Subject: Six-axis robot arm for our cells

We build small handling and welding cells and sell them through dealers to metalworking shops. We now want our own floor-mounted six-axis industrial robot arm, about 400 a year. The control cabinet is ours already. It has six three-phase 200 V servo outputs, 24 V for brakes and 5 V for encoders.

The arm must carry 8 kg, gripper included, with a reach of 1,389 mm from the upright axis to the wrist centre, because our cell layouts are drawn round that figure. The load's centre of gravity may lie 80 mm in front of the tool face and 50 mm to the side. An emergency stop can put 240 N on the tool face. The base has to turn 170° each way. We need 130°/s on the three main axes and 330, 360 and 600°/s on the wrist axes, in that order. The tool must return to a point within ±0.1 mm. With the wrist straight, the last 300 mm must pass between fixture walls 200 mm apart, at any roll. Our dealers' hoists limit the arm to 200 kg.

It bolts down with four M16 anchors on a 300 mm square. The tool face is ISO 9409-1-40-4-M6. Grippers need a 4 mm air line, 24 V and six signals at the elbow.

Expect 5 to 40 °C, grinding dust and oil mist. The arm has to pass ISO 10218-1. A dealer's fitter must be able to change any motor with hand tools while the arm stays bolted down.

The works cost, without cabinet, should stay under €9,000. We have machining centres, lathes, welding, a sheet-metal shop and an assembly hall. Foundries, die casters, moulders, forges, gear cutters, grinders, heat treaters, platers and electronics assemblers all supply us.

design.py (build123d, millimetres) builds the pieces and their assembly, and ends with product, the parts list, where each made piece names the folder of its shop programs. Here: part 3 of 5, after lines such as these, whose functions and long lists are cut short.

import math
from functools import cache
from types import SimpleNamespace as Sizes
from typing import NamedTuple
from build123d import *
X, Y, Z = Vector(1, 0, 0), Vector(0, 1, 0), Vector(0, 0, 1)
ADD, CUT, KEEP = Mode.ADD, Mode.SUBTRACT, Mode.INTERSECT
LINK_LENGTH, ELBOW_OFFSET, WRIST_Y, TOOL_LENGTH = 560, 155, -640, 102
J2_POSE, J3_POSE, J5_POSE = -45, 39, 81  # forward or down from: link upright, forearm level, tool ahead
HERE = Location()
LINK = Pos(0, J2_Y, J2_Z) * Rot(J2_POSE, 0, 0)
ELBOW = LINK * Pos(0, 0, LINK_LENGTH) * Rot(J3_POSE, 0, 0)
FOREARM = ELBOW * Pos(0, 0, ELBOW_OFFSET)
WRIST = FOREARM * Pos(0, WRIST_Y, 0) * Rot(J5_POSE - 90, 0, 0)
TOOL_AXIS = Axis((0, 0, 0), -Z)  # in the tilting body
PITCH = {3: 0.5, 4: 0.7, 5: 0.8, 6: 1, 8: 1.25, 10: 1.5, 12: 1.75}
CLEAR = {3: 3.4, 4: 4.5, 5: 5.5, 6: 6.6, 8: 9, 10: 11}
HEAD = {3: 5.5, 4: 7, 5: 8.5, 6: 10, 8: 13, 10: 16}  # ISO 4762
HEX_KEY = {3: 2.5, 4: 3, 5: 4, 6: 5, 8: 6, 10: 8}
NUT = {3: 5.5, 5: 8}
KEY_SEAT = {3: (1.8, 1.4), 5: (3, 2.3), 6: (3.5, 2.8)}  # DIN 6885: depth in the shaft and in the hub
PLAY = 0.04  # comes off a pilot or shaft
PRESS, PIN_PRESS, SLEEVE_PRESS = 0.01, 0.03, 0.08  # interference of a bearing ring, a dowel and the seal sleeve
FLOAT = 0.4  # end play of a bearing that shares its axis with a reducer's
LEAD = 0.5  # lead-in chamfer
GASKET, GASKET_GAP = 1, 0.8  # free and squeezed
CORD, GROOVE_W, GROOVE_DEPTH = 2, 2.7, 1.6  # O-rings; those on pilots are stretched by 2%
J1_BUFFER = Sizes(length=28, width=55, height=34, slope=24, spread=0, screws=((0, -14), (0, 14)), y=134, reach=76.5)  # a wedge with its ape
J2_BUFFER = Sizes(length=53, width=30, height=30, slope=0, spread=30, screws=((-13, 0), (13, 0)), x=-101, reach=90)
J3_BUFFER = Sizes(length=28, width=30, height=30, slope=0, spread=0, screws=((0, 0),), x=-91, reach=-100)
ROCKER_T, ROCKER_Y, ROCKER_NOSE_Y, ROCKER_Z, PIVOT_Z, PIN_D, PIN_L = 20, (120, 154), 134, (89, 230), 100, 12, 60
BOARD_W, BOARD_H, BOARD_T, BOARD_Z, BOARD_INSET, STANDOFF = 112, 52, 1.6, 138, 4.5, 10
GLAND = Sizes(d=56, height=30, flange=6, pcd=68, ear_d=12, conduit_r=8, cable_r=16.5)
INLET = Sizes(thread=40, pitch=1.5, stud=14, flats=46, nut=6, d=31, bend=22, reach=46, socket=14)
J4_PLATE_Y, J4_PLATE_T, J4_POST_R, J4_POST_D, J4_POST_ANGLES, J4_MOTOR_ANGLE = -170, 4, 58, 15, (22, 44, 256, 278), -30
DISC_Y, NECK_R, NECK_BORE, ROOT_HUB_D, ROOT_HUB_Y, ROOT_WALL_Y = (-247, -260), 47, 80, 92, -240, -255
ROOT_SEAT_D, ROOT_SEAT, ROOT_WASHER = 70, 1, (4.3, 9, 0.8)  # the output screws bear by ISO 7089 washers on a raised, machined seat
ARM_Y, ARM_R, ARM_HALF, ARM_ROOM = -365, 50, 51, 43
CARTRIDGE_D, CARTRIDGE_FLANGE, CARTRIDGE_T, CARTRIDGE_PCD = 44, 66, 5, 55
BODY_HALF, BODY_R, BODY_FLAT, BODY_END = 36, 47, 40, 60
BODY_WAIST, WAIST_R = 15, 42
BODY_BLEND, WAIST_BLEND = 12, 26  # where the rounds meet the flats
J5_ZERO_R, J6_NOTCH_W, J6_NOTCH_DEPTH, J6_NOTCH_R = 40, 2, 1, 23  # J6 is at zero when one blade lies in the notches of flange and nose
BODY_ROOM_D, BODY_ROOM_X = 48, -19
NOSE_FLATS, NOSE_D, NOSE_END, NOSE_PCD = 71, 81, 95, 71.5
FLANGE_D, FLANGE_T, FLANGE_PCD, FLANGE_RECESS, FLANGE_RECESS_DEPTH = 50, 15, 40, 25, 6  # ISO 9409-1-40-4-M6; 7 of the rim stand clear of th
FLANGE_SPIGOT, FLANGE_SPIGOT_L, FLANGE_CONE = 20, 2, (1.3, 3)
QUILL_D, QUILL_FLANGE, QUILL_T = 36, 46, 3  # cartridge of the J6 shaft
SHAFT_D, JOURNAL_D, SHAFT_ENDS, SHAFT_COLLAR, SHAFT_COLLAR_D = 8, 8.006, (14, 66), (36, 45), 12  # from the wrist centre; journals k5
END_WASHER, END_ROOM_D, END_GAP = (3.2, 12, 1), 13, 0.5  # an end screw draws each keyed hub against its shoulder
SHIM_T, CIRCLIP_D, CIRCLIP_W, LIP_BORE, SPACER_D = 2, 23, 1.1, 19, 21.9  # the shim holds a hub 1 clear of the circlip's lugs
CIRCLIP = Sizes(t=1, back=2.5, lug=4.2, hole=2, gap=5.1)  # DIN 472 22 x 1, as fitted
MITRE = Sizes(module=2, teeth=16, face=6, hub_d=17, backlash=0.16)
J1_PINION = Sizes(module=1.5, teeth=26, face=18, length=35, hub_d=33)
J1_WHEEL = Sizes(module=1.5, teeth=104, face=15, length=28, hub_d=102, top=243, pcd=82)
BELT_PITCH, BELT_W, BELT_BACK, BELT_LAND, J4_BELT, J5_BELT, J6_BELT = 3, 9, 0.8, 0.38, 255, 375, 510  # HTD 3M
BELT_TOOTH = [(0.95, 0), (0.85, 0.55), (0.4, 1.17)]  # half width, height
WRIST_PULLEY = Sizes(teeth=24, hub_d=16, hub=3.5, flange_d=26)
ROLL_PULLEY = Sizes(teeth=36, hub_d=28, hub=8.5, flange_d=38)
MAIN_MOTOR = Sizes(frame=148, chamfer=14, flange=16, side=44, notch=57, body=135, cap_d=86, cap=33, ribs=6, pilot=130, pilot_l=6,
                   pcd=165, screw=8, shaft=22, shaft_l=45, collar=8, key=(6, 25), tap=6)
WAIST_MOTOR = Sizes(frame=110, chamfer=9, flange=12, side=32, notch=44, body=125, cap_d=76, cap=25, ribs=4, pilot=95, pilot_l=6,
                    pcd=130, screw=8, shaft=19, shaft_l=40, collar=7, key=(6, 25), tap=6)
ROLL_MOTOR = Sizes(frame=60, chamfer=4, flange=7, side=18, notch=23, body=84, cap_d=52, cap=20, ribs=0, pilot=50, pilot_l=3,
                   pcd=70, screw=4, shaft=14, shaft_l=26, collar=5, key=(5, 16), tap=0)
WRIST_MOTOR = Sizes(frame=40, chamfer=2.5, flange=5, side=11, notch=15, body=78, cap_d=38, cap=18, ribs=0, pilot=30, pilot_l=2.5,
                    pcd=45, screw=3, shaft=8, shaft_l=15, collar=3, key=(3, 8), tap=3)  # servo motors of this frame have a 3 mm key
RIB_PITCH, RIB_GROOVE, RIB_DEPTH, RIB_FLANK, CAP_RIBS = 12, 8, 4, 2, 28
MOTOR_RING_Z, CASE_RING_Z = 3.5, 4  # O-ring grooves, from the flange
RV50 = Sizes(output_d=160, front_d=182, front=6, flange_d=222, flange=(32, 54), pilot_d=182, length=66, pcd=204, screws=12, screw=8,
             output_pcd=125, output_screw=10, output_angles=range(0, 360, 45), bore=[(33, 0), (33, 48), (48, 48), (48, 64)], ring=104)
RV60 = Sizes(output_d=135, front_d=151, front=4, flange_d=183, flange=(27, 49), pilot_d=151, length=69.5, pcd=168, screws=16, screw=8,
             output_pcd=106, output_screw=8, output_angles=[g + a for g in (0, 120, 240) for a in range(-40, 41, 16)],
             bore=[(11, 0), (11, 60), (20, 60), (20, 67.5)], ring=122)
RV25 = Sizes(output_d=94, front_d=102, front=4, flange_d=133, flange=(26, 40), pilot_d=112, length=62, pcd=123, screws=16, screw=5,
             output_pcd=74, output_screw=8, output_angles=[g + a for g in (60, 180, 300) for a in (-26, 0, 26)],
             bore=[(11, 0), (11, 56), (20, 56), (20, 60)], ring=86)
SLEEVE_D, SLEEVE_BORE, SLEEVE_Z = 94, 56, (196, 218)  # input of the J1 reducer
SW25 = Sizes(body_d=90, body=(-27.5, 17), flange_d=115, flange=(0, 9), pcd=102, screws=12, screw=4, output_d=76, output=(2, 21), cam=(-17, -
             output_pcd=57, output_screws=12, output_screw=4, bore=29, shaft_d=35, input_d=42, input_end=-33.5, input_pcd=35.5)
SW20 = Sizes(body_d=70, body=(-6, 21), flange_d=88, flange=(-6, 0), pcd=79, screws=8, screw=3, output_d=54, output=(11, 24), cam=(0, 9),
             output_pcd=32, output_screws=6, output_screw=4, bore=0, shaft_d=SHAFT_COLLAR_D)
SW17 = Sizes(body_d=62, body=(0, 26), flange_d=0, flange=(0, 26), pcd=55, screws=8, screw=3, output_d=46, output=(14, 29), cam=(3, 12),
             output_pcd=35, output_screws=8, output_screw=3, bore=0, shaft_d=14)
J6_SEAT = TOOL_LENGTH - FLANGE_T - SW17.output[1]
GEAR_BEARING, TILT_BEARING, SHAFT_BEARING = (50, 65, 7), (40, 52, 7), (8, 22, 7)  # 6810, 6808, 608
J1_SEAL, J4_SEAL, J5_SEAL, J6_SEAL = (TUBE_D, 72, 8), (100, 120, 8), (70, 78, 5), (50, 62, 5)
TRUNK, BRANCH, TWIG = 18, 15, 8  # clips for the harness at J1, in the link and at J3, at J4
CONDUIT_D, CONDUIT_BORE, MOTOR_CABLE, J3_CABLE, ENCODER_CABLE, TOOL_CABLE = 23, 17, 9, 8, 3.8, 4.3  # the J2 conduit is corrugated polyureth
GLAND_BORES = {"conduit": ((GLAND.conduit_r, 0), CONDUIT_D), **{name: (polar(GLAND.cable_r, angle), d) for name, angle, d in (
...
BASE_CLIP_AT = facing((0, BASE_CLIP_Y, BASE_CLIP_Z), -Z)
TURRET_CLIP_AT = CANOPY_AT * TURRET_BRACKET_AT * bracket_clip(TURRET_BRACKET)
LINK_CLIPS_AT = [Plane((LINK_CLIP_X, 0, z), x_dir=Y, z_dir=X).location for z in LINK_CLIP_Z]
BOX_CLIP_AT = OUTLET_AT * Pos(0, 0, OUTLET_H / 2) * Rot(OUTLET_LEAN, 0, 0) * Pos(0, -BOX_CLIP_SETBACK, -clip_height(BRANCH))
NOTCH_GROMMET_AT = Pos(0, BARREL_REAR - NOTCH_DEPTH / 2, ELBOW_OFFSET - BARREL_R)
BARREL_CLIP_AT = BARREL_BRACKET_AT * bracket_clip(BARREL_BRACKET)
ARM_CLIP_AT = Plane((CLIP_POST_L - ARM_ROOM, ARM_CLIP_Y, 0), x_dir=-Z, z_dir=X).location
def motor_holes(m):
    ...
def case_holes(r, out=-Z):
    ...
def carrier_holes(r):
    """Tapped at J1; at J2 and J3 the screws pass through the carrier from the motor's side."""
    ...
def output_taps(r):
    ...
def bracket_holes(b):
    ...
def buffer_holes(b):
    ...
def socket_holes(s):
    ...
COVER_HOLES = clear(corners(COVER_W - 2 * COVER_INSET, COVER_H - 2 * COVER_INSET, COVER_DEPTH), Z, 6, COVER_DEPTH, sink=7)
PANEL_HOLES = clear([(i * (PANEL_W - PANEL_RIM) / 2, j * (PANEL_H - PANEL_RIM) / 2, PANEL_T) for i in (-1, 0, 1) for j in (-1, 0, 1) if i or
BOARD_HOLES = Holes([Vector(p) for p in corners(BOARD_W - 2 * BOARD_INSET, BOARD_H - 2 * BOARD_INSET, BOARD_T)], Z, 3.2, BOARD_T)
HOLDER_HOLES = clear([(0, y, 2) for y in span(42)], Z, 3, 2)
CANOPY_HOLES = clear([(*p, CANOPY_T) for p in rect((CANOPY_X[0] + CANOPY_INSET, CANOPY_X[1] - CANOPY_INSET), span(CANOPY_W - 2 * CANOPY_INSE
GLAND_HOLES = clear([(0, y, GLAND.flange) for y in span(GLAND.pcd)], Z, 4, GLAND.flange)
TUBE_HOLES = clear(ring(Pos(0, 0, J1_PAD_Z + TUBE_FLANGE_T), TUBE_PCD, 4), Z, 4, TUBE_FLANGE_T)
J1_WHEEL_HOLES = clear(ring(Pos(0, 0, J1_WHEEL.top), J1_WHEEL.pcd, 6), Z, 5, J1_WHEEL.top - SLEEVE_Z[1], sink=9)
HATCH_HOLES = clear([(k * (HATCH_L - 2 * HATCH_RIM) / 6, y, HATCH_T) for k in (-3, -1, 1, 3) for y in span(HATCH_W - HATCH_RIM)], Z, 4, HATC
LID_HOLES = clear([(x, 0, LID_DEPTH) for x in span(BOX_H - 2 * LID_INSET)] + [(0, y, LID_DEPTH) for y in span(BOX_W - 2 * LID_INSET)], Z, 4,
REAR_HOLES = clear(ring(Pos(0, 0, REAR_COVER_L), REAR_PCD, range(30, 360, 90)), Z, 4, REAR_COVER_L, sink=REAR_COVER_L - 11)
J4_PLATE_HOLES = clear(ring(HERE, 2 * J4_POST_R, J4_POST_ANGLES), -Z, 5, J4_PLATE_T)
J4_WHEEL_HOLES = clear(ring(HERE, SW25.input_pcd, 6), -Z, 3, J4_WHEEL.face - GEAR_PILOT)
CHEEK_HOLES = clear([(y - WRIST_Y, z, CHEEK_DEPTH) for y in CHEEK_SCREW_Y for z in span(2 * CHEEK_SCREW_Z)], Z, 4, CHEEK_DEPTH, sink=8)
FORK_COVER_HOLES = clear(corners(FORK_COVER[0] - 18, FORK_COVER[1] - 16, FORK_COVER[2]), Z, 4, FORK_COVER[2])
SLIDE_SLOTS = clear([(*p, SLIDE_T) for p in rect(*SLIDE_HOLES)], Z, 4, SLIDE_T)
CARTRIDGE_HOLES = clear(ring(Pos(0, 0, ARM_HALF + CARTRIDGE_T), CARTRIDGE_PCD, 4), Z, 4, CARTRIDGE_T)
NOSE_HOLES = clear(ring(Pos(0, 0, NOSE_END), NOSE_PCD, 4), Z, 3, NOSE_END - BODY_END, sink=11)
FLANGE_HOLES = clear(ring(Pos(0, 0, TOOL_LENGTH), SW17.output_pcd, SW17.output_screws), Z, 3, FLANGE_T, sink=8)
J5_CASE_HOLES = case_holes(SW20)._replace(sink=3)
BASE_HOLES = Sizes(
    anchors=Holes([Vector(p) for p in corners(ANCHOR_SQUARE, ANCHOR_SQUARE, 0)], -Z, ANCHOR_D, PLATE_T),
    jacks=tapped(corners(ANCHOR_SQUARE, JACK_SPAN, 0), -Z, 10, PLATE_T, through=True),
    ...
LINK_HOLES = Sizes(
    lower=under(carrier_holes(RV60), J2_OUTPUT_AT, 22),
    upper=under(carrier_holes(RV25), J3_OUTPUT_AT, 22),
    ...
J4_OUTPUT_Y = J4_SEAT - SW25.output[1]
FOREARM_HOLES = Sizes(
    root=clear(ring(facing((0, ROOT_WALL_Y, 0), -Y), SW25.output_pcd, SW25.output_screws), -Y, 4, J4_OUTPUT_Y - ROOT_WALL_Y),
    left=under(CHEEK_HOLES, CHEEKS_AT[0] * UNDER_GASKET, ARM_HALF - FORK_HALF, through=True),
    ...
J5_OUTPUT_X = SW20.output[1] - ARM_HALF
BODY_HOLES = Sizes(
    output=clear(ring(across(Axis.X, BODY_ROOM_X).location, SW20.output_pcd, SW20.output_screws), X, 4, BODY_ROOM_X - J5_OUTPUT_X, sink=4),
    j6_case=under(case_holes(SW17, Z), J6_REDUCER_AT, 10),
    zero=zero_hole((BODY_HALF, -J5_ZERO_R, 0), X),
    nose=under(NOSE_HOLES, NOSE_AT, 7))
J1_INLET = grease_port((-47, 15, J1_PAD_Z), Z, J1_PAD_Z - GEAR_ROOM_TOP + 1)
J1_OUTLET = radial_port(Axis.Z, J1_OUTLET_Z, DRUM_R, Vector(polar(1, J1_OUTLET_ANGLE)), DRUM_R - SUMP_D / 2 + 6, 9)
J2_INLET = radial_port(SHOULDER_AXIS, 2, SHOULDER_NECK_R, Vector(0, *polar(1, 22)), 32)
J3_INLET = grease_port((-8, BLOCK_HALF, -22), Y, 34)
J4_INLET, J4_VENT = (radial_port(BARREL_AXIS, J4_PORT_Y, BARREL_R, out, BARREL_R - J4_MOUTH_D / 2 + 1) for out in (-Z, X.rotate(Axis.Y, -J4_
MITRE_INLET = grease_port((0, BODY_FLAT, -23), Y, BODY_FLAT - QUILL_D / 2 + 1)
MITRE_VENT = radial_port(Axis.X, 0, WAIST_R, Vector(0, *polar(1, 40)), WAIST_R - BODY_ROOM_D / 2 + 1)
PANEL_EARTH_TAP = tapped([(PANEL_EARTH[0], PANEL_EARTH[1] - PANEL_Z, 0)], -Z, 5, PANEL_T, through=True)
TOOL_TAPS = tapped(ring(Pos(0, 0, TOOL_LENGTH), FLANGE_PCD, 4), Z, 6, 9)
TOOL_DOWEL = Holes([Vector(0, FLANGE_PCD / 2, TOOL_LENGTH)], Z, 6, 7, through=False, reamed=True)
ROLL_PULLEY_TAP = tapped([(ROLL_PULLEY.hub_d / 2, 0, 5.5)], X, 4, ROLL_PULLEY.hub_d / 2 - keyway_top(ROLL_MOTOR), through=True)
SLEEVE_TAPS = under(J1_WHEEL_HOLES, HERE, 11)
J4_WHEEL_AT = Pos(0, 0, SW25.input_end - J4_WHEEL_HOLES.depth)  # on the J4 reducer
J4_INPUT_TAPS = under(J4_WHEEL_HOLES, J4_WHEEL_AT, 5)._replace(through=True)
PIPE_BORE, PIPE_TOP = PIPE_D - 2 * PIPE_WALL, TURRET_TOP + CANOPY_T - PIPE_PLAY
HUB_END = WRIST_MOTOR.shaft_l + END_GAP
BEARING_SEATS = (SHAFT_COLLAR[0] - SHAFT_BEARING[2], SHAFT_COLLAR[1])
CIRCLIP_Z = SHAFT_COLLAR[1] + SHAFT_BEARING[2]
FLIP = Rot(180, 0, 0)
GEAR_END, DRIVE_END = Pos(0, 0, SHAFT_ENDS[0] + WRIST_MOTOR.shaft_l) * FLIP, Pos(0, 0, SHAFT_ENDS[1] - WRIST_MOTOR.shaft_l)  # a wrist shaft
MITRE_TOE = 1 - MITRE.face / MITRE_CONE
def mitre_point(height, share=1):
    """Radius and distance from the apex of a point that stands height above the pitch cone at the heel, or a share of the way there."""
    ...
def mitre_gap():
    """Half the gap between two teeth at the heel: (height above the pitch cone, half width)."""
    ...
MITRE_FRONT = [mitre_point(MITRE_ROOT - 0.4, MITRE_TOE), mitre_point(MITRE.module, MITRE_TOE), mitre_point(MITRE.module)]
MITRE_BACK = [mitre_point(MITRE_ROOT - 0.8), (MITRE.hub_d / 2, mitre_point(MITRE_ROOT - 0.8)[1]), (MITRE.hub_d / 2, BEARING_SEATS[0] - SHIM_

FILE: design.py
def make_mitre_gear():
    """The apex of the pitch cone is the origin, and a gap lies on +x."""
    # The ground zerol teeth are drawn straight
    rows = mitre_gap()
    sections = []
    for share in (MITRE_TOE - 0.02, 1.05):
        points = [(mitre_point(h, share), side * w * share) for side, half in ((1, rows), (-1, rows[::-1])) for h, w in half]
        sections.append(Wire.make_polygon([(r, y, z) for (r, z), y in points]))
    with BuildPart() as gear:
        turned(Axis.Z, [(SHAFT_D / 2, MITRE_FRONT[0][1]), *MITRE_FRONT, *MITRE_BACK, (SHAFT_D / 2, MITRE_BACK[-1][1])])
        with PolarLocations(0, MITRE.teeth):
            add(Solid.make_loft(sections, ruled=True), mode=CUT)
        rod(Axis.Z, END_ROOM_D, 0, SHAFT_ENDS[0] - END_GAP, CUT)
        bore(Axis.Z, SHAFT_D, MITRE_BACK[-1][1], 0)
        keyway(WRIST_MOTOR, 0, BEARING_SEATS[0])
    return gear.part


def make_bearing_spacer():
    return make_sleeve(LIP_BORE, SPACER_D, *SHAFT_COLLAR)


def make_wrist_shaft():
    (a, b), r = SHAFT_ENDS, (SHAFT_D - PLAY / 2) / 2
    with BuildPart() as shaft:
        turned(Axis.Z, [(0, a), (r - LEAD, a), (r, a + LEAD), (r, b - LEAD), (r - LEAD, b), (0, b)])
        rod(Axis.Z, JOURNAL_D, BEARING_SEATS[0], CIRCLIP_Z)
        rod(Axis.Z, SHAFT_COLLAR_D, *SHAFT_COLLAR)
        for end in (GEAR_END, DRIVE_END):
            keyed_end(WRIST_MOTOR, end)
    return shaft.part


def shaft_housing(axis, mouth):
    """Seat of a wrist shaft's two bearings, between a lip and a circlip."""
    rod(axis, LIP_BORE, 0, mouth, CUT)
    bore(axis, SHAFT_BEARING[1], mouth, BEARING_SEATS[0])
    rod(axis, CIRCLIP_D, CIRCLIP_Z, CIRCLIP_Z + CIRCLIP_W, CUT)


CARTRIDGE_SHOULDER = BODY_HALF + FLOAT
CARTRIDGE_OUTSIDE = [(TILT_BEARING[0] / 2 - LEAD, BEARING_SEATS[0] - 2), (TILT_BEARING[0] / 2, BEARING_SEATS[0] - 1), (TILT_BEARING[0] / 2, CARTRIDGE_SHOULDER),
                     (CARTRIDGE_D / 2 - LEAD, CARTRIDGE_SHOULDER), ((CARTRIDGE_D - PLAY) / 2, CARTRIDGE_SHOULDER + 1), ((CARTRIDGE_D - PLAY) / 2, ARM_HALF),
                     (CARTRIDGE_FLANGE / 2, ARM_HALF), (CARTRIDGE_FLANGE / 2, ARM_HALF + CARTRIDGE_T)]


def make_bearing_cartridge():
    """Stub axle of the tilting body, and housing of the cross shaft."""
    with BuildPart() as cartridge:
        turned(Axis.Z, [(0, CARTRIDGE_OUTSIDE[0][1]), *CARTRIDGE_OUTSIDE, (0, CARTRIDGE_OUTSIDE[-1][1])])
        shaft_housing(Axis.Z, ARM_HALF + CARTRIDGE_T)
        drill(CARTRIDGE_HOLES)
    return cartridge.part


QUILL_OUTSIDE = [(QUILL_D / 2 - LEAD, BEARING_SEATS[0] - 2), ((QUILL_D - PLAY) / 2, BEARING_SEATS[0] - 1), ((QUILL_D - PLAY) / 2, J6_SEAT - QUILL_T),
                 (QUILL_FLANGE / 2 - 0.2, J6_SEAT - QUILL_T), (QUILL_FLANGE / 2 - 0.2, J6_SEAT)]


def make_j6_cartridge():
    """Takes the J6 shaft with its gear straight into the tilting body; the reducer clamps its flange."""
    with BuildPart() as cartridge:
        turned(Axis.Z, [(0, QUILL_OUTSIDE[0][1]), *QUILL_OUTSIDE, (0, J6_SEAT)])
        shaft_housing(Axis.Z, J6_SEAT)
    return cartridge.part


# ================================================================ wrist
def body_side(r=BODY_R, blend=BODY_BLEND):
    with BuildSketch(Plane.YZ) as side:
        Circle(r)
        Rectangle(2 * BODY_FLAT, BODY_END, align=(Align.CENTER, Align.MAX))
        fillet(side.vertices().filter_by_position(Axis.Y, 1 - BODY_END, -1), blend)
    return side.sketch


def make_tilting_body():
    flare = BODY_R + 1 - BODY_FLAT
    waist = [(-BODY_WAIST - flare, BODY_FLAT + flare), (-BODY_WAIST, BODY_FLAT), (BODY_WAIST, BODY_FLAT), (BODY_WAIST + flare, BODY_FLAT + flare)]
    round_the_waist = Wire(body_side(WAIST_R, WAIST_BLEND).edges().sort_by(Axis.Z)[1:])
    with BuildPart() as body:
        extrude(body_side(), amount=BODY_HALF, both=True)
        sweep(outline(Plane.XY.offset(-BODY_END), waist), round_the_waist, mode=CUT)
        rod(Axis.X, BODY_ROOM_D, BODY_ROOM_X, BODY_HALF, CUT)
        bore(Axis.X, TILT_BEARING[1] - PRESS / 2, BODY_HALF, BODY_HALF - TILT_BEARING[2])
        rod(Axis.X, SW20.body_d + 2, -BODY_HALF, J5_OUTPUT_X - 2, CUT)
        bore(Axis.X, J5_SEAL[1], -BODY_HALF, J5_SEAL[2] - BODY_HALF)
        bore(Axis.X, SW20.output_d, J5_OUTPUT_X - 2, J5_OUTPUT_X)
        bore(TOOL_AXIS, SW17.body_d, BODY_END, J6_SEAT)
        rod(TOOL_AXIS, QUILL_FLANGE, J6_SEAT - QUILL_T, J6_SEAT, CUT)
        bore(TOOL_AXIS, QUILL_D, J6_SEAT - QUILL_T, SHAFT_ENDS[0])
        drill(*vars(BODY_HOLES).values(), *MITRE_INLET, *MITRE_VENT)
    return body.part


def zero_notch(face):
    with BuildSketch(Plane.XY.offset(face)) as notch:
        SlotCenterPoint((0, -NOSE_FLATS / 2), (0, -J6_NOTCH_R), J6_NOTCH_W)
    extrude(notch.sketch, amount=-J6_NOTCH_DEPTH, mode=CUT)


def make_nose():
    with BuildPart() as nose:
        with BuildSketch(Plane.XY.offset(BODY_END)):
            Circle(NOSE_D / 2)
            Rectangle(NOSE_FLATS, NOSE_FLATS, mode=KEEP)
        extrude(amount=NOSE_END - BODY_END)
        bore(Axis.Z, SW17.body_d, NOSE_END, BODY_END)
        bore(Axis.Z, SW17.body_d, BODY_END, NOSE_END)
        zero_notch(NOSE_END)
        drill(NOSE_HOLES)
    return nose.part


FLANGE_BACK = TOOL_LENGTH - FLANGE_T
FLANGE_TIP = FLANGE_BACK - FLANGE_SPIGOT_L
FLANGE_REAR = [((FLANGE_SPIGOT - PLAY) / 2 - 0.3, FLANGE_TIP), ((FLANGE_SPIGOT - PLAY) / 2, FLANGE_TIP + 0.3), ((FLANGE_SPIGOT - PLAY) / 2, FLANGE_BACK),
               (FLANGE_D / 2 - FLANGE_CONE[0], FLANGE_BACK), (FLANGE_D / 2, FLANGE_BACK + FLANGE_CONE[1])]


def make_tool_flange():
    """ISO 9409-1-40-4-M6. Its cone enters the seal from the air side."""
    r = FLANGE_D / 2
    with BuildPart() as flange:
        turned(Axis.Z, [(0, FLANGE_TIP), *FLANGE_REAR, (r, TOOL_LENGTH - 1), (r - LEAD, TOOL_LENGTH), (0, TOOL_LENGTH)])
        zero_notch(TOOL_LENGTH)
        bore(Axis.Z, FLANGE_RECESS, TOOL_LENGTH, TOOL_LENGTH - FLANGE_RECESS_DEPTH)
        drill(FLANGE_HOLES, TOOL_TAPS, TOOL_DOWEL)
    return flange.part


def make_encoder_board():
    with BuildPart() as board:
        prism(Z, rect(span(BOARD_W), span(BOARD_H)), 0, BOARD_T)
        drill(BOARD_HOLES)
    return board.part


# ================================================================ servo motors: the flange lies on z = 0, the shaft points up
def motor_inside(m):
    """Rotor radius, the stator stack's ends and the brake's ends."""
    return round(0.25 * m.frame), (-round(0.68 * m.body), -m.flange - 3), (2 - m.body, -round(0.76 * m.body))


def motor_sockets(m):
    """Mouth, direction and size of the power socket and the encoder socket."""
    side = m.frame / 2
    if m.ribs:
        z, out = (30 - m.body, Z) if m is MAIN_MOTOR else (-48, -Z)
        return [(Vector(x, side + 18, z), out, d) for x, d in ((-17, 26), (18, 14))]
    return [(Vector(x, side + d / 2, 4 - m.body if m is ROLL_MOTOR else -24), -Z, d) for x, d in ((-7, 10), (7, 7))]


@cache
def motor_section(frame, side, notch, ribs):
    half = frame / 2
    grooves = [(k - (ribs - 1) / 2) * RIB_PITCH for k in range(ribs)]
    face = [p for g in grooves for a, b in [span(RIB_GROOVE, g)] for p in ((half, a), (half - RIB_DEPTH, a + RIB_FLANK), (half - RIB_DEPTH, b - RIB_FLANK), (half, b))]
    return quartered([(notch, -side), (half, -side), *face, (half, side), (notch, side)])


def make_motor_stator(m):
    half, (rotor_r, stack, brake) = m.frame / 2, motor_inside(m)
    with BuildPart() as stator:
        prism(Z, quartered([(half, half - m.chamfer), (half - m.chamfer, half)]), -m.flange, 0)
        prism(Z, motor_section(m.frame, m.side, m.notch, m.ribs), -m.body, -m.flange)
        pilot = (m.pilot - PLAY) / 2
        turned(Axis.Z, [(0, 0), (pilot, 0), (pilot, m.pilot_l - LEAD), (pilot - LEAD, m.pilot_l), (0, m.pilot_l)])
        if m.ribs:
            turned(Axis.Z, rect((m.pilot / 2 - GROOVE_DEPTH, m.pilot), span(GROOVE_W, MOTOR_RING_Z)), CUT)
        for at, out, d in motor_sockets(m):
            if m.ribs:
                rod(Axis(at, out), d, -14, 0)
                elbow = at - out * 16
                prism(Y, rect(span(d + 2, elbow.X), span(d + 2, elbow.Z), 4), half - RIB_DEPTH, at.Y + d / 2 + 1)
            else:
                middle = at - out * 9
                prism(Y, rect(span(12, middle.X), span(18, middle.Z)), half, half + d)
        rod(Axis.Z, m.shaft + 4 + 2 * PLAY, -m.body, m.pilot_l, CUT)
        rod(Axis.Z, 2 * rotor_r + 1, stack[0] - 0.2, stack[1] + 0.2, CUT)
        rod(Axis.Z, m.cap_d - 6, -m.body, brake[1], CUT)
        drill(motor_holes(m))
    return stator.part


def key_place(m):
    return Plane((m.shaft / 2 - KEY_SEAT[m.key[0]][0], 0, (m.collar + m.shaft_l) / 2), x_dir=Z, z_dir=X).location


def shaft_tap(m):
    return tapped([(0, 0, m.shaft_l)], Z, m.tap, 8 * m.tap / 3)


def keyed_end(m, place=HERE):
    """Cuts the key's seat and the end screw's thread into a shaft."""
    add(place * key_place(m) * make_key(*m.key), mode=CUT)
    if m.tap:
        drill(shaft_tap(m).moved(place))


def make_motor_rotor(m):
    rotor_r, stack, _ = motor_inside(m)
    with BuildPart() as rotor:
        rod(Axis.Z, m.shaft + 4, -m.body - m.cap / 2, m.collar)
        rod(Axis.Z, 2 * rotor_r, *stack)
        r = m.shaft / 2 - 0.01
        turned(Axis.Z, [(0, 0), (r, 0), (r, m.shaft_l - LEAD), (r - LEAD, m.shaft_l), (0, m.shaft_l)])
        keyed_end(m)
    return rotor.part


def make_motor_brake(m):
    return make_sleeve(m.shaft + 4.2, m.cap_d - 6, *motor_inside(m)[2])


def make_motor_encoder(m):
    r, end, dome = m.cap_d / 2, -m.body - m.cap, m.cap / 11
    with BuildPart() as cap:
        with BuildSketch(Plane.XZ):
            with BuildLine():
                Polyline((0, end), (0, -m.body), (r, -m.body), (r, end + dome))
                TangentArc((0, end), (r, end + dome), tangent=(1, 0))
            make_face()
        revolve(axis=Axis.Z)
        if m.ribs:
            with BuildSketch(Plane.XY.offset(end)):
                with PolarLocations(r, CAP_RIBS):
                    Rectangle(4, 4.5)
            extrude(amount=m.cap, mode=CUT)
        rod(Axis.Z, m.shaft + 5, -m.body - m.cap / 2 - 1, -m.body, CUT)
    return cap.part


# ================================================================ reducers
def bearing_ridge(r, middle, gap=0):
    """Where an output runs on the rollers in its case."""
    return [(r + gap, middle - 2 - gap), (r + 1.5 + gap, middle - 0.5 - gap), (r + 1.5 + gap, middle + 0.5 + gap), (r + gap, middle + 2 + gap)]


def carrier_outside(r, gap=0):
    radius = (r.output_d - PLAY) / 2
    return [*bearing_ridge(radius, 16, gap), *bearing_ridge(radius, r.length - 12, gap), (radius + gap, r.length - 2 + 20 * gap)]


def make_cycloid_case(r):
    (a, b), pilot = r.flange, (r.pilot_d - PLAY) / 2
    inside = carrier_outside(r, 0.1)
    with BuildPart() as case:
        turned(Axis.Z, [(inside[0][0], r.front), *inside, (pilot - 1, r.length), (pilot, r.length - 1), (pilot, b), (r.flange_d / 2, b), (r.flange_d / 2, a),
                        (r.front_d / 2, a), (r.front_d / 2, r.front + 1), (r.front_d / 2 - 1, r.front)])
        turned(Axis.Z, rect((r.pilot_d / 2 - GROOVE_DEPTH, r.pilot_d), span(GROOVE_W, b + CASE_RING_Z)), CUT)
        drill(case_holes(r))
    return case.part


def make_cycloid_carrier(r):
    outside = carrier_outside(r)
    with BuildPart() as carrier:
        turned(Axis.Z, [(outside[0][0] - LEAD, 0), (outside[0][0], LEAD), *outside, *r.bore[::-1]])
        turned(Axis.Z, rect(span(GROOVE_W, (r.ring + CORD) / 2), (0, GROOVE_DEPTH)), CUT)
        drill(carrier_holes(r))
    return carrier.part


INPUT_GEAR_END = 103


def make_input_gear():
    """Comes with a reducer, and sits keyed on its motor's shaft."""
    m = MAIN_MOTOR
    with BuildPart() as gear:
        turned(Axis.Z, [(m.shaft / 2, m.collar), (18, m.collar), (18, m.shaft_l + 5), (10, m.shaft_l + 5), (10, INPUT_GEAR_END), (CLEAR[m.tap] / 2, INPUT_GEAR_END),
                        (CLEAR[m.tap] / 2, m.shaft_l + 1), (m.shaft / 2, m.shaft_l + 1)])
        keyway(m, m.collar, m.shaft_l)
    return gear.part


def make_j1_input_sleeve():
    with BuildPart() as sleeve:
        add(make_sleeve(SLEEVE_BORE, SLEEVE_D - PLAY, *SLEEVE_Z))
        add(make_sleeve(SLEEVE_BORE, 2 * RV50.bore[-1][0] - 0.1, SLEEVE_Z[0] - 1.9, SLEEVE_Z[0] + 10))
        drill(SLEEVE_TAPS)
    return sleeve.part


def make_wave_case(r):
    radius, middle = (r.output_d - PLAY) / 2, (r.output[0] + r.body[1]) / 2
    with BuildPart() as case:
        rod(Axis.Z, r.body_d - PLAY, *r.body)
        chamfer(case.edges().filter_by(GeomType.CIRCLE), LEAD)
        if r.flange_d:
            rod(Axis.Z, r.flange_d, *r.flange)
        turned(Axis.Z, [(0, r.cam[0] - 0.2), (radius + 0.1, r.cam[0] - 0.2), *bearing_ridge(radius, middle, 0.1), (radius + 0.1, r.body[1]), (0, r.body[1])], CUT)
        rod(Axis.Z, r.shaft_d + 0.1, *r.body, CUT)
        if r is SW20:
            rod(Axis.Z, WRIST_PULLEY.flange_d + 2, r.body[0], 1 - WRIST_MOTOR.collar, CUT)
        drill(J5_CASE_HOLES if r is SW20 else case_holes(r))
    return case.part


def make_wave_output(r):
    """Output flange with the flexspline cup."""
    radius, middle, face = (r.output_d - PLAY) / 2, (r.output[0] + r.body[1]) / 2, r.output[1]
    with BuildPart() as output:
        turned(Axis.Z, [(0, r.output[0]), (radius - 1, r.output[0]), (radius - 1, r.cam[0]), (radius, r.cam[0]), *bearing_ridge(radius, middle),
                        (radius, face - LEAD), (radius - LEAD, face), (0, face)])
        if r.bore:
            rod(Axis.Z, r.shaft_d + 0.9, *r.output, CUT)
        else:
            bore(Axis.Z, FLANGE_SPIGOT, face, face - FLANGE_SPIGOT_L - GROOVE_DEPTH)
        if r is SW17:
            rod(Axis.Z, END_ROOM_D, *r.output, CUT)
        drill(output_taps(r))
    return output.part


def make_wave_generator(r):
    with BuildPart() as generator:
        rod(Axis.Z, r.output_d - 2.4, *r.cam)
        if r is SW25:
            rod(Axis.Z, r.shaft_d, r.input_end, r.output[1] - 1)
            rod(Axis.Z, r.input_d - PLAY, r.input_end, r.body[0] - 0.4)
            rod(Axis.Z, r.bore, r.input_end, r.output[1], CUT)
            drill(J4_INPUT_TAPS)
        elif r is SW20:
            rod(Axis.Z, r.shaft_d, -WRIST_MOTOR.collar, r.cam[0])
            rod(Axis.Z, SHAFT_D - PLAY / 2, -WRIST_MOTOR.shaft_l, 0)
            chamfer(generator.edges().sort_by(Axis.Z)[0], LEAD)
            keyed_end(WRIST_MOTOR, FLIP)
        else:
            foot = CIRCLIP_Z + SHIM_T - J6_SEAT
            rod(Axis.Z, r.shaft_d, foot, r.cam[0])
            bore(Axis.Z, SHAFT_D, foot, r.cam[1])
            keyway(WRIST_MOTOR, foot, r.cam[1])
            rod(Axis.Z, END_ROOM_D, SHAFT_ENDS[1] + END_GAP - J6_SEAT, r.cam[1], CUT)
    return generator.part


# ================================================================ standard parts
def make_sleeve(inner_d, outer_d, a, b):
    with BuildPart() as sleeve:
        turned(Axis.Z, rect((inner_d / 2, outer_d / 2), (a, b)))
    return sleeve.part


def race_d(bearing):
    return 12.5 if bearing == SHAFT_BEARING else (bearing[0] + bearing[1]) / 2 - 0.5


def make_inner_ring(bearing):
    return make_sleeve(bearing[0], race_d(bearing), 0, bearing[2])


def make_outer_ring(bearing):
    return make_sleeve(race_d(bearing) + 0.2, bearing[1], 0, bearing[2])


def make_lip_seal(d, outer_d, w):
    r, h = d / 2, (outer_d - d) / 2
    case = [(0.93, 0), (1, 0.1), (1, 0.9), (0.93, 1), (0.72, 1), (0.72, 0.28)]
    lip = [(0.3, 0.28), (0.3, 0.95), (0.23, 0.95), (0, 0.72), (0.2, 0.28), (0.22, 0)]
    with BuildPart() as seal:
        turned(Axis.Z, [(r + a * h, b * w) for a, b in case] + [(r + a * w, b * w) for a, b in lip])
    return seal.part


def make_o_ring(d):
    with BuildPart() as o_ring:
        Torus((d + CORD) / 2, CORD / 2)
    return o_ring.part


def make_pilot_ring(pilot):
    """An O-ring as it sits, stretched onto the floor of a pilot's groove."""
    return make_o_ring(pilot - 2 * GROOVE_DEPTH)


def make_key(w, length):
    with BuildPart() as key:
        with BuildSketch():
            SlotOverall(length, w)
        extrude(amount=w)
    return key.part

def hexagon(flats, a, b, mode=ADD):
    prism(Z, [polar(flats / math.sqrt(3), angle) for angle in range(0, 360, 60)], a, b, mode)


@cache
def make_screw(standard, m, length):
    tip = 0.6 * PITCH[m]
    shank = [(0, -length), (m / 2 - tip, -length), (m / 2, tip - length), (m / 2, 0)]
    with BuildPart() as screw:
        if standard == "ISO4762":
            turned(Axis.Z, [*shank, (HEAD[m] / 2, 0), (HEAD[m] / 2, 0.9 * m), (0.45 * HEAD[m], m), (0, m)])
            hexagon(HEX_KEY[m], 0.45 * m, m, CUT)
        elif standard == "ISO7380":
            turned(Axis.Z, [*shank, (0.95 * m, 0), (0.95 * m, 0.08 * m), (0.86 * m, 0.22 * m), (0.39 * m, 0.55 * m), (0, 0.55 * m)])
            hexagon(HEX_KEY[m] - 0.5, 0.2 * m, m, CUT)
        else:
            turned(Axis.Z, [*shank, (0, 0)])
            hexagon(m / 2, -0.4 * m, 0, CUT)
    return screw.part


def make_nut():
    with BuildPart() as nut:
        hexagon(NUT[5], 0, 4.7)
        rod(Axis.Z, 5, 0, 4.7, CUT)
    return nut.part


def make_pin():
    with BuildPart() as pin:
        rod(Axis.Z, PIN_D, 0, PIN_L)
        chamfer(pin.edges().filter_by(GeomType.CIRCLE), 1)
    return pin.part


def make_grease_plug():
    with BuildPart() as plug:
        rod(Axis.Z, 10, -8, 0)
        hexagon(5, -4, 0, CUT)
    return plug.part


def make_circlip():
    c, r = CIRCLIP, CIRCLIP_D / 2
    eyes_r = r - c.lug + c.hole
    turn = math.degrees(math.asin((c.gap / 2 + c.hole) / eyes_r))
    with BuildPart() as clip:
        with BuildSketch():
            Circle(r + c.back)
            with Locations((0.2 * c.back, 0)):
                Circle(r - 0.8 * c.back, mode=CUT)
            with PolarLocations(r, 2, -turn, 4 * turn):
                Rectangle(2 * c.lug, 2.5 * c.hole)
            with PolarLocations(eyes_r, 2, -turn, 4 * turn):
                Circle(c.hole / 2, mode=CUT)
            Circle(r, mode=KEEP)
            Rectangle(2 * r, c.gap, align=(Align.MIN, Align.CENTER), mode=CUT)
        extrude(amount=c.t)
    return clip.part


def make_belt(length, large=WRIST_PULLEY, small=WRIST_PULLEY):
    """Endless, round the large pulley at the origin and the small one along +x; a tooth lies on -x."""
    r0, r1, centres = pitch_radius(large), pitch_radius(small), belt_centres(length, large, small)
    wrap = math.acos((r0 - r1) / centres)
    leaves, arrives = r0 * (math.pi - wrap), length / 2 - r1 * wrap

    def point(s, h):
        s %= length
        side, s = (1, s) if s < length / 2 else (-1, length - s)
        x, r, angle, run = (0, r0, math.pi - min(s, leaves) / r0, max(s - leaves, 0)) if s < arrives else (centres, r1, (length / 2 - s) / r1, 0)
        return x + (r + h) * math.cos(angle) + run * math.sin(angle), side * ((r + h) * math.sin(angle) - run * math.cos(angle))

    tooth = [(-u, h) for u, h in BELT_TOOTH] + BELT_TOOTH[::-1]
    inside = Wire.make_polygon([point(k * BELT_PITCH + u, -BELT_LAND - h) for k in range(length // BELT_PITCH) for u, h in tooth])
    with BuildPart() as belt:
        with BuildSketch(Plane.XY.offset(-BELT_W / 2)):
            with BuildLine():
                for middle, end in ((0, leaves), (length / 2, arrives)):
                    ThreePointArc(*(point(s, BELT_BACK) for s in (-end, middle, end)))
                for side in (-1, 1):
                    Line(point(side * leaves, BELT_BACK), point(side * arrives, BELT_BACK))
            make_face()
            add(Face(inside), mode=CUT)
        extrude(amount=BELT_W, dir=Z)
    return belt.part


CLIP_TAB = 1.8


@cache
def make_clip(d):
    h = clip_height(d)
    with BuildPart() as clip:
        rod(Axis((0, 0, h), Y), 2 * h - 0.2, -7, 7)
        prism(Z, [(-2, -6), (clip_reach(d) + 6, -6, 4), (clip_reach(d) + 6, 6, 4), (-2, 6)], 0, CLIP_TAB)
        rod(Axis((0, 0, h), Y), d, -7, 7, CUT)
        rod(Axis((clip_reach(d), 0, 0), Z), 5.3, 0, CLIP_TAB, CUT)
    return clip.part


def make_gland():
    g = GLAND
    with BuildPart() as gland:
        with BuildSketch():
            SlotCenterToCenter(g.pcd, g.ear_d, rotation=90)
        extrude(amount=g.flange)
        turned(Axis.Z, [(0, 0), (g.d / 2, 0), (g.d / 2, g.height, 3), (0, g.height)])
        rod(Axis.Z, PIPE_BORE, 0, g.height / 2, CUT)
        for at, d in GLAND_BORES.values():
            rod(Axis(at, Z), d, 0, g.height, CUT)
        drill(GLAND_HOLES)
    return gland.part


def make_conduit_elbow():
    e = INLET
    with BuildPart() as elbow:
        with BuildLine(Plane.XZ) as middle:
            CenterArc((e.bend, e.nut), e.bend, 180, -90)
            Line((e.bend, e.nut + e.bend), (e.reach, e.nut + e.bend))
        with BuildSketch(Plane.XY.offset(e.nut)):
            Circle(e.d / 2)
            Circle(CONDUIT_D / 2, mode=CUT)
        sweep(path=middle.wire())
        rod(Axis.Z, e.thread, -e.stud, 0)
        hexagon(e.flats, 0, e.nut)
        turned(Axis.Z, [(0, -e.stud), (e.thread / 2 - 3, -e.stud), (CONDUIT_D / 2, e.nut), (0, e.nut)], CUT)
    return elbow.part


def make_gland_nut():
    with BuildPart() as nut:
        hexagon(INLET.flats, -INLET.nut, 0)
        rod(Axis.Z, INLET.thread, -INLET.nut, 0, CUT)
    return nut.part


def make_socket_housing(s):
    with BuildPart() as housing:
        prism(Z, rect(span(s.flange), span(43), 4), 0, socket_holes(s).depth)
        prism(Z, rect(span(s.flange - 20), span(42), 4), 0, 28)
        for x in span(s.flange - 47):  # pins of the hood's levers
            rod(Axis((x, 0, 16), Y), 6, -26, 26)
        prism(Z, rect(span(s.cut[0] - 2), span(s.cut[1] - 2), 2), 0, 28, CUT)
        add(make_socket_insert(s), mode=CUT)
        drill(socket_holes(s))
    return housing.part


INSERT_BACK = -12


def make_socket_insert(s):
    with BuildPart() as insert:
        prism(Z, rect(span(s.cut[0] - 2), span(s.cut[1] - 2), 2), INSERT_BACK, 12)
        prism(Z, rect(span(s.cut[0] + 4), span(s.cut[1] - 8)), 8, 10)
        with BuildSketch(Plane.XY.offset(12)):
            with GridLocations(7, 4.6, 7, 6):  # all pins are drawn alike
                Circle(0.8)
        extrude(amount=10)
    return insert.part


PORT_INSIDE = 16


def make_port(thread, flats, nose_d):
    """A panel socket or an air union that screws into a wall."""
    with BuildPart() as port:
        rod(Axis.Z, thread, -8, 0)
        rod(Axis.Z, thread - 3, -PORT_INSIDE, 0)
        hexagon(flats, 0, 4)
        rod(Axis.Z, nose_d, 0, 15)
        rod(Axis.Z, nose_d - 6, 5, 15, CUT)
    return port.part


def make_air_union():
    with BuildPart() as union:
        add(make_port(12, 14, 10))
        rod(Axis.Z, 3, -PORT_INSIDE, 15, CUT)
    return union.part


def make_standoff(m, length, stud):
    with BuildPart() as standoff:
        hexagon(NUT[m], -length, 0)
        rod(Axis.Z, m, -length - stud, -length)
        rod(Axis.Z, m, -2 * m, 0, CUT)
    return standoff.part


CELL_D, CELL_L, CELL_Y, CELL_Z = 14.5, 50.5, (-8, 8), 9


def make_battery_holder():
    with BuildPart() as holder:
        prism(Z, rect(span(58), span(34), 2), 0, CELL_Z + 2.5)
        prism(Z, rect(span(10), span(50), 3), 0, HOLDER_HOLES.depth)
        for y in CELL_Y:
            rod(Axis((0, y, CELL_Z), X), CELL_D, *span(CELL_L), CUT)
        drill(HOLDER_HOLES)
    return holder.part


def make_cell():
    with BuildPart() as cell:
        rod(Axis.X, CELL_D, -CELL_L / 2, CELL_L / 2 - 1)
        rod(Axis.X, 5, 0, CELL_L / 2)
    return cell.part


# ================================================================ places in the product
J1_INPUT = Rot(0, 0, 180 / J1_WHEEL.teeth)
J3_REDUCER, J3_MOTOR = ELBOW * J3_REDUCER_AT, ELBOW * J3_MOTOR_AT
J2_OUTPUT, J3_OUTPUT = LINK * J2_OUTPUT_AT, LINK * J3_OUTPUT_AT
J4_REDUCER, J4_PLATE, J4_MOTOR = ELBOW * J4_REDUCER_AT, ELBOW * J4_PLATE_AT, ELBOW * J4_MOTOR_AT
J4_INPUT = J4_REDUCER * Rot(0, 0, J4_MOTOR_ANGLE)
J4_ROTOR = J4_MOTOR * Rot(0, 0, 180 / ROLL_PULLEY.teeth)
J5_REDUCER, J5_MOTOR, J6_MOTOR = FOREARM * J5_REDUCER_AT, FOREARM * J5_MOTOR_AT, FOREARM * J6_MOTOR_AT
CROSS_SHAFT, NOSE, J6_REDUCER = FOREARM * CROSS_SHAFT_AT, WRIST * NOSE_AT, WRIST * J6_REDUCER_AT
J6_SHAFT = NOSE * Rot(0, 0, 180 / MITRE.teeth + J5_POSE - 180)
SHAFTS = (CROSS_SHAFT, J6_SHAFT)
J5_ROTOR = J5_MOTOR * Rot(0, 0, 180 / WRIST_PULLEY.teeth)
BELT_X = ARM_HALF + belt_height(WRIST_PULLEY, WRIST_MOTOR)
PULLEY_ENDS = (J5_ROTOR, J5_REDUCER * FLIP, J6_MOTOR, CROSS_SHAFT * DRIVE_END)
KEYED_ENDS = (*PULLEY_ENDS, CROSS_SHAFT * GEAR_END, J6_SHAFT * GEAR_END, J6_SHAFT * DRIVE_END)
J3_BUFFERS = [ELBOW * at for at in J3_BUFFERS_AT]
GUARD, TRACK = (FOREARM * facing((0, y, 0), Y) for y in (J4_OUTPUT_Y, DISC_Y[0]))
HATCH, LID, REAR_COVER, FORK_PLATE = LINK * HATCH_AT, ELBOW * LID_AT, ELBOW * REAR_COVER_AT, FOREARM * FORK_COVER_AT
CHEEKS = [FOREARM * at for at in CHEEKS_AT]
SOCKETS = [PANEL_AT * at for at in SOCKETS_AT]
AIR_UNIONS = (PANEL_AT * AIR_INLET_AT, ELBOW * TOOL_AIR_AT)
TRUNK_GLAND, LINK_INLET, NOTCH_GROMMET = CANOPY_AT * GLAND_AT, LINK * INLET_AT, ELBOW * NOTCH_GROMMET_AT
BRANCH_CLIPS = (LINK * LINK_CLIPS_AT[0], LINK * LINK_CLIPS_AT[1], ELBOW * BOX_CLIP_AT)
TWIG_CLIPS = (ELBOW * BARREL_CLIP_AT, FOREARM * ARM_CLIP_AT)
CLIPS = [(d, at) for d, places in ((TRUNK, [BASE_CLIP_AT]), (CONDUIT_D, [TURRET_CLIP_AT]), (BRANCH, BRANCH_CLIPS), (TWIG, TWIG_CLIPS)) for at in places]
SQUEEZED = Pos(0, 0, -(GASKET + GASKET_GAP) / 2)
PLUGS = [place * facing(p, h.out) for place, *threads in ((HERE, J1_INLET[0], J1_OUTLET[0], J2_INLET[0]), (LINK, LINK_HOLES.outlets), (ELBOW, J3_INLET[0], J4_INLET[0]),
                                                          (WRIST, MITRE_INLET[0], MITRE_VENT[0]), (ELBOW, J4_VENT[0])) for h in threads for p in h.at]


def seats(holes, *places):
    """Where the heads of a pattern's screws bear."""
    return [place * facing(p - holes.out * holes.sink, holes.out) for place in places for p in holes.at]


CAP, BUTTON, SET = "ISO4762", "ISO7380", "ISO4026"
# Cap screws are class 12.9. All screws go in with thread locker, plugs with sealant; the earth screws go in dry, on serrated ring terminals.
SCREWS = {  # standard, thread, length, places
    "J1 carrier screw": (CAP, 10, 35, seats(BASE_HOLES.carrier, HERE)),
    "J1 case screw": (CAP, 8, 35, seats(case_holes(RV50), J1_REDUCER_AT)),
    "J1 motor screw": (CAP, 8, 25, seats(motor_holes(WAIST_MOTOR), J1_MOTOR_AT)),
    "J1 gear screw": (CAP, 5, 25, seats(J1_WHEEL_HOLES, J1_INPUT)),
    "J1 pinion screw": (CAP, 6, 16, [J1_MOTOR_AT * Pos(0, 0, WAIST_MOTOR.collar + J1_PINION.length + 2)]),
    "J1 buffer screw": (BUTTON, 6, 12, seats(buffer_holes(J1_BUFFER), *J1_BUFFERS_AT)),
    "J2 buffer screw": (BUTTON, 6, 12, seats(buffer_holes(J2_BUFFER), *J2_BUFFERS_AT)),
    "J3 buffer screw": (BUTTON, 6, 16, seats(buffer_holes(J3_BUFFER), *J3_BUFFERS)),
    "Canopy screw": (BUTTON, 5, 10, seats(CANOPY_HOLES, CANOPY_AT)),
    "Gland screw": (CAP, 4, 10, seats(GLAND_HOLES, TRUNK_GLAND)),
    "Tube screw": (CAP, 4, 14, seats(TUBE_HOLES, HERE)),
    "Panel screw": (CAP, 4, 12, seats(PANEL_HOLES, PANEL_AT)),
    "Socket screw": (CAP, 4, 8, [seat for s, at in zip(SOCKET_SIZES, SOCKETS) for seat in seats(socket_holes(s), at)]),
    "Board screw": (CAP, 3, 6, seats(BOARD_HOLES, BOARD_AT)),
    "Holder screw": (CAP, 3, 8, seats(HOLDER_HOLES, BATTERY_AT)),
    "Earth screw": (CAP, 5, 8, seats(BASE_HOLES.earth, HERE) + seats(PANEL_EARTH_TAP, PANEL_AT) + seats(LINK_HOLES.earth, LINK)),
    "Cover screw": (CAP, 6, 25, seats(COVER_HOLES, BATTERY_COVER_AT, RIGHT_COVER_AT, LEFT_COVER_AT)),
    "Clip screw": (CAP, 5, 10, [at * Pos(clip_reach(d), 0, CLIP_TAB) for d, at in CLIPS]),
    "J2 case screw": (CAP, 8, 35, seats(case_holes(RV60), J2_REDUCER_AT)),
    "J3 case screw": (CAP, 5, 25, seats(case_holes(RV25), J3_REDUCER)),
    "J2 hub screw": (CAP, 8, 80, seats(carrier_holes(RV60), J2_OUTPUT)),
    "J3 hub screw": (CAP, 8, 80, seats(carrier_holes(RV25), J3_OUTPUT)),
    "Main motor screw": (CAP, 8, 30, seats(motor_holes(MAIN_MOTOR), J2_MOTOR_AT, J3_MOTOR)),
    "Input gear screw": (CAP, 6, 70, [at * Pos(0, 0, INPUT_GEAR_END) for at in (J2_MOTOR_AT, J3_MOTOR)]),
    "Hatch screw": (BUTTON, 4, 8, seats(HATCH_HOLES, HATCH)),
    "Lid screw": (CAP, 4, 16, seats(LID_HOLES, LID)),
    "Rear cover screw": (CAP, 4, 20, seats(REAR_HOLES, REAR_COVER)),
    "J4 case screw": (CAP, 4, 16, seats(case_holes(SW25, Z), J4_REDUCER)),
    "J4 output screw": (CAP, 4, 20, [at * Pos(0, 0, ROOT_WASHER[2]) for at in seats(FOREARM_HOLES.root, FOREARM)]),
    "J4 pulley screw": (CAP, 3, 12, seats(J4_WHEEL_HOLES, J4_INPUT * J4_WHEEL_AT)),
    "J4 plate screw": (CAP, 5, 16, seats(J4_PLATE_HOLES, J4_PLATE)),
    "J4 motor screw": (CAP, 4, 12, seats(motor_holes(ROLL_MOTOR), J4_MOTOR)),
    "J4 set screw": (SET, 4, 5, [J4_ROTOR * facing((keyway_top(ROLL_MOTOR) - 0.3 + 5, 0, ROLL_MOTOR.collar + ROLL_PULLEY_TAP.at[0].Z), X)]),
    "Bracket screw": (CAP, 4, 10, seats(bracket_holes(TURRET_BRACKET), CANOPY_AT * TURRET_BRACKET_AT) + seats(bracket_holes(BARREL_BRACKET), ELBOW * BARREL_BRACKET_AT)),
    "Wrist motor screw": (CAP, 3, 8, seats(motor_holes(WRIST_MOTOR), J5_MOTOR, J6_MOTOR)),
    "Belt plate screw": (CAP, 4, 10, seats(SLIDE_SLOTS, J5_MOTOR, J6_MOTOR)),
    "End screw": (CAP, 3, 8, [at * Pos(0, 0, HUB_END + END_WASHER[2]) for at in KEYED_ENDS]),
    "Cheek screw": (CAP, 4, 25, seats(CHEEK_HOLES, *CHEEKS)),
    "Fork cover screw": (BUTTON, 4, 10, seats(FORK_COVER_HOLES, FORK_PLATE)),
    "J5 case screw": (CAP, 3, 10, seats(J5_CASE_HOLES, J5_REDUCER)),
    "J5 output screw": (CAP, 4, 12, seats(BODY_HOLES.output, WRIST)),
    "Cartridge screw": (CAP, 4, 12, seats(CARTRIDGE_HOLES, CROSS_SHAFT)),
    "J6 case screw": (CAP, 3, 35, seats(case_holes(SW17, Z), J6_REDUCER)),
    "Nose screw": (CAP, 3, 30, seats(NOSE_HOLES, NOSE)),
    "Flange screw": (CAP, 3, 12, seats(FLANGE_HOLES, NOSE)),
}


def screws(name):
    *size, places = SCREWS[name]
    return placed(make_screw(*size), *places)


def placed(piece, *places):
    return [at * piece for at in places]


def up(z, *places):
    return [at * Pos(0, 0, z) for at in places]


def named(name, *numbers):
    """Names of copies: those numbered, or all of a kind of screw, or the only one."""
    return [f"{name}-{k}" for k in numbers or range(1, 1 + (len(SCREWS[name][3]) if name in SCREWS else 1))]


def each(*names):
    return [copy for name in names for copy in ([name] if name.rpartition("-")[2].isdigit() else named(name))]


def xyz(v):
    return [round(c, 5) for c in v]


def point(place, *at):
    return xyz((place * Pos(*at)).position if at else place.position)


def toward(place, direction=Z):
    return xyz(way(place, direction))


# ================================================================ wiring
ENCODER_HEADERS = [f"J{k}" for k in range(2, 8)]
MOTORS = [  # stator, sizes, place, power plug, encoder plug, phase wire, rated amps
    ("J1 motor stator-1", WAIST_MOTOR, J1_MOTOR_AT, "M23 6", "M12 8", "AWG14", 5.5),
    ("Main motor stator-1", MAIN_MOTOR, J2_MOTOR_AT, "M23 6", "M12 8", "AWG14", 6.5),
    ("Main motor stator-2", MAIN_MOTOR, J3_MOTOR, "M23 6", "M12 8", "AWG16", 6.5),
    ("J4 motor stator-1", ROLL_MOTOR, J4_MOTOR, "Micro-Fit 2x3", "JST GH 7", "AWG22", 1.6),
    ("Wrist motor stator-1", WRIST_MOTOR, J5_MOTOR, "Micro-Fit 2x3", "JST GH 7", "AWG22", 1),
    ("Wrist motor stator-2", WRIST_MOTOR, J6_MOTOR, "Micro-Fit 2x3", "JST GH 7", "AWG22", 1),
]
M23_PINS = (1, 2, 6, 3, 4, 5)  # U, V, W, earth, brake and its return in an M23 5+PE plug, whose third place is the leading earth contact
JACKET_END = 25  # a motor cable's jacket runs on this far behind its entry
COLOURS = ("white", "brown", "green", "yellow", "grey", "pink", "blue", "red")
WRIST_PLUGS = (("power", "Mini-Fit 2x6", 17), ("signal", "Micro-Fit 2x7", -17))  # under the rear cover, where the forearm parts from the arm


def encoder_nets(axis):
    return ["+5V", "GND", f"D{axis}P", f"D{axis}N", "VBAT", "GND", "SCREEN"]


def feed_nets(supply):
    return [supply, supply, "GND", "GND", *(net for axis in range(1, 7) for net in encoder_nets(axis)[2:4]), "SCREEN", "SCREEN"]


def motor_ends(axis):
    stator, m, at, *plugs, _, _ = MOTORS[axis - 1]
    return {f"{name}{axis}": {"on": stator, "by": plug, "at": point(at, *mouth), "out": toward(at, out), "row": toward(at, X), "keyed": f"sleeve with the axis number {axis}"}
            for name, plug, (mouth, out, _) in zip(("motor", "encoder"), plugs, motor_sockets(m))}


def motor_cores(axis):
    size, amps = MOTORS[axis - 1][-2:]
    return [(f"U{axis}", size, "red", amps), (f"V{axis}", size, "white", amps), (f"W{axis}", size, "black", amps), ("PE", size, "green-yellow", 0),
            (f"BRAKE{axis}", "AWG24", "yellow", 0.8), (f"BRAKE{axis}_RETURN", "AWG24", "blue", 0.8)]


def motor_wires(axis, sources, end, first=1):
    return [[net, source, f"{end}.{k}", f"{gauge} PTFE flex 600 V {colour}", a] for k, (source, (net, gauge, colour, a)) in enumerate(zip(sources, motor_cores(axis)), first)]


def motor_cable(axis, d):
    """Outside the castings a motor's wires are in their jacket, which the plug's gland grips and seals."""
    cores = motor_cores(axis)
    return {"kind": f"4x{cores[0][1]}+2x{cores[-1][1]} robot cable 600 V", "d": d, "from": f"jacket{axis}", "to": f"motor{axis}",
            "cores": [[net, str(k), str(pin), f"{colour} {gauge}", a] for k, (pin, (net, gauge, colour, a)) in enumerate(zip(M23_PINS, cores), 1)]}


def tool_cable():
    """Twisted pairs in a screen, which is earthed by pin 29 of the signal socket and ends on the tool socket's shell."""
    return {"kind": "4x2x0.14 screened robot cable 600 V", "d": TOOL_CABLE, "from": "signal", "to": "tool",
            "cores": [*([f"TOOL{k}", str(20 + k), str(k), c, 0.5] for k, c in enumerate(COLOURS, 1)), ["SCREEN", "29", "shell", "black", 0]]}


def encoder_cable(axis, a, b, first_a=1, first_b=1):
    """The screen's drain wire has the seventh pin."""
    return {"kind": "3x2x0.08 screened robot cable", "d": ENCODER_CABLE, "from": a, "to": b,
            "cores": [[net, str(first_a + k), str(first_b + k), c, 0.1 if k < 2 else 0.02] for k, (net, c) in enumerate(zip(encoder_nets(axis), (*COLOURS[:6], "black")))]}


def earth_ring(k, out):
    at = SCREWS["Earth screw"][3][k - 1]
    return {"on": f"Earth screw-{k}", "by": "ring M5", "at": point(at), "out": xyz(out), "row": toward(at)}


def insert_end(k, x, by, **more):
    return {"by": by, "at": point(SOCKETS[k], x, 0, INSERT_BACK), "out": toward(SOCKETS[k], -Z), "row": toward(SOCKETS[k], X), **more}


def clip_holds(*names):
    """Each clip is closed round the harness after that is laid."""
    clips = zip(("base", "turret", "link low", "link high", "box", "barrel", "forearm"), each("Trunk clip", "Conduit clip") + named("Arm clip", 1, 2, 3) + named("Wrist clip", 1, 2), CLIPS)
    return {name: {"by": copy, "after": copy, "at": point(at, 0, 0, clip_height(d)), "along": toward(at, Y)} for name, copy, (d, at) in clips if name in names}


def bore_holds(title, copy, place, bores, height):
    return {f"{title} {name}": {"by": copy, "after": copy, "at": point(place, *at, height), "along": toward(place)} for name, (at, _) in bores.items()}


def run(frame, *via, cover=None):
    via = [point(frame, *p) if isinstance(p, tuple) else p for p in via]
    return {"via": via, "cover": cover} if cover else via
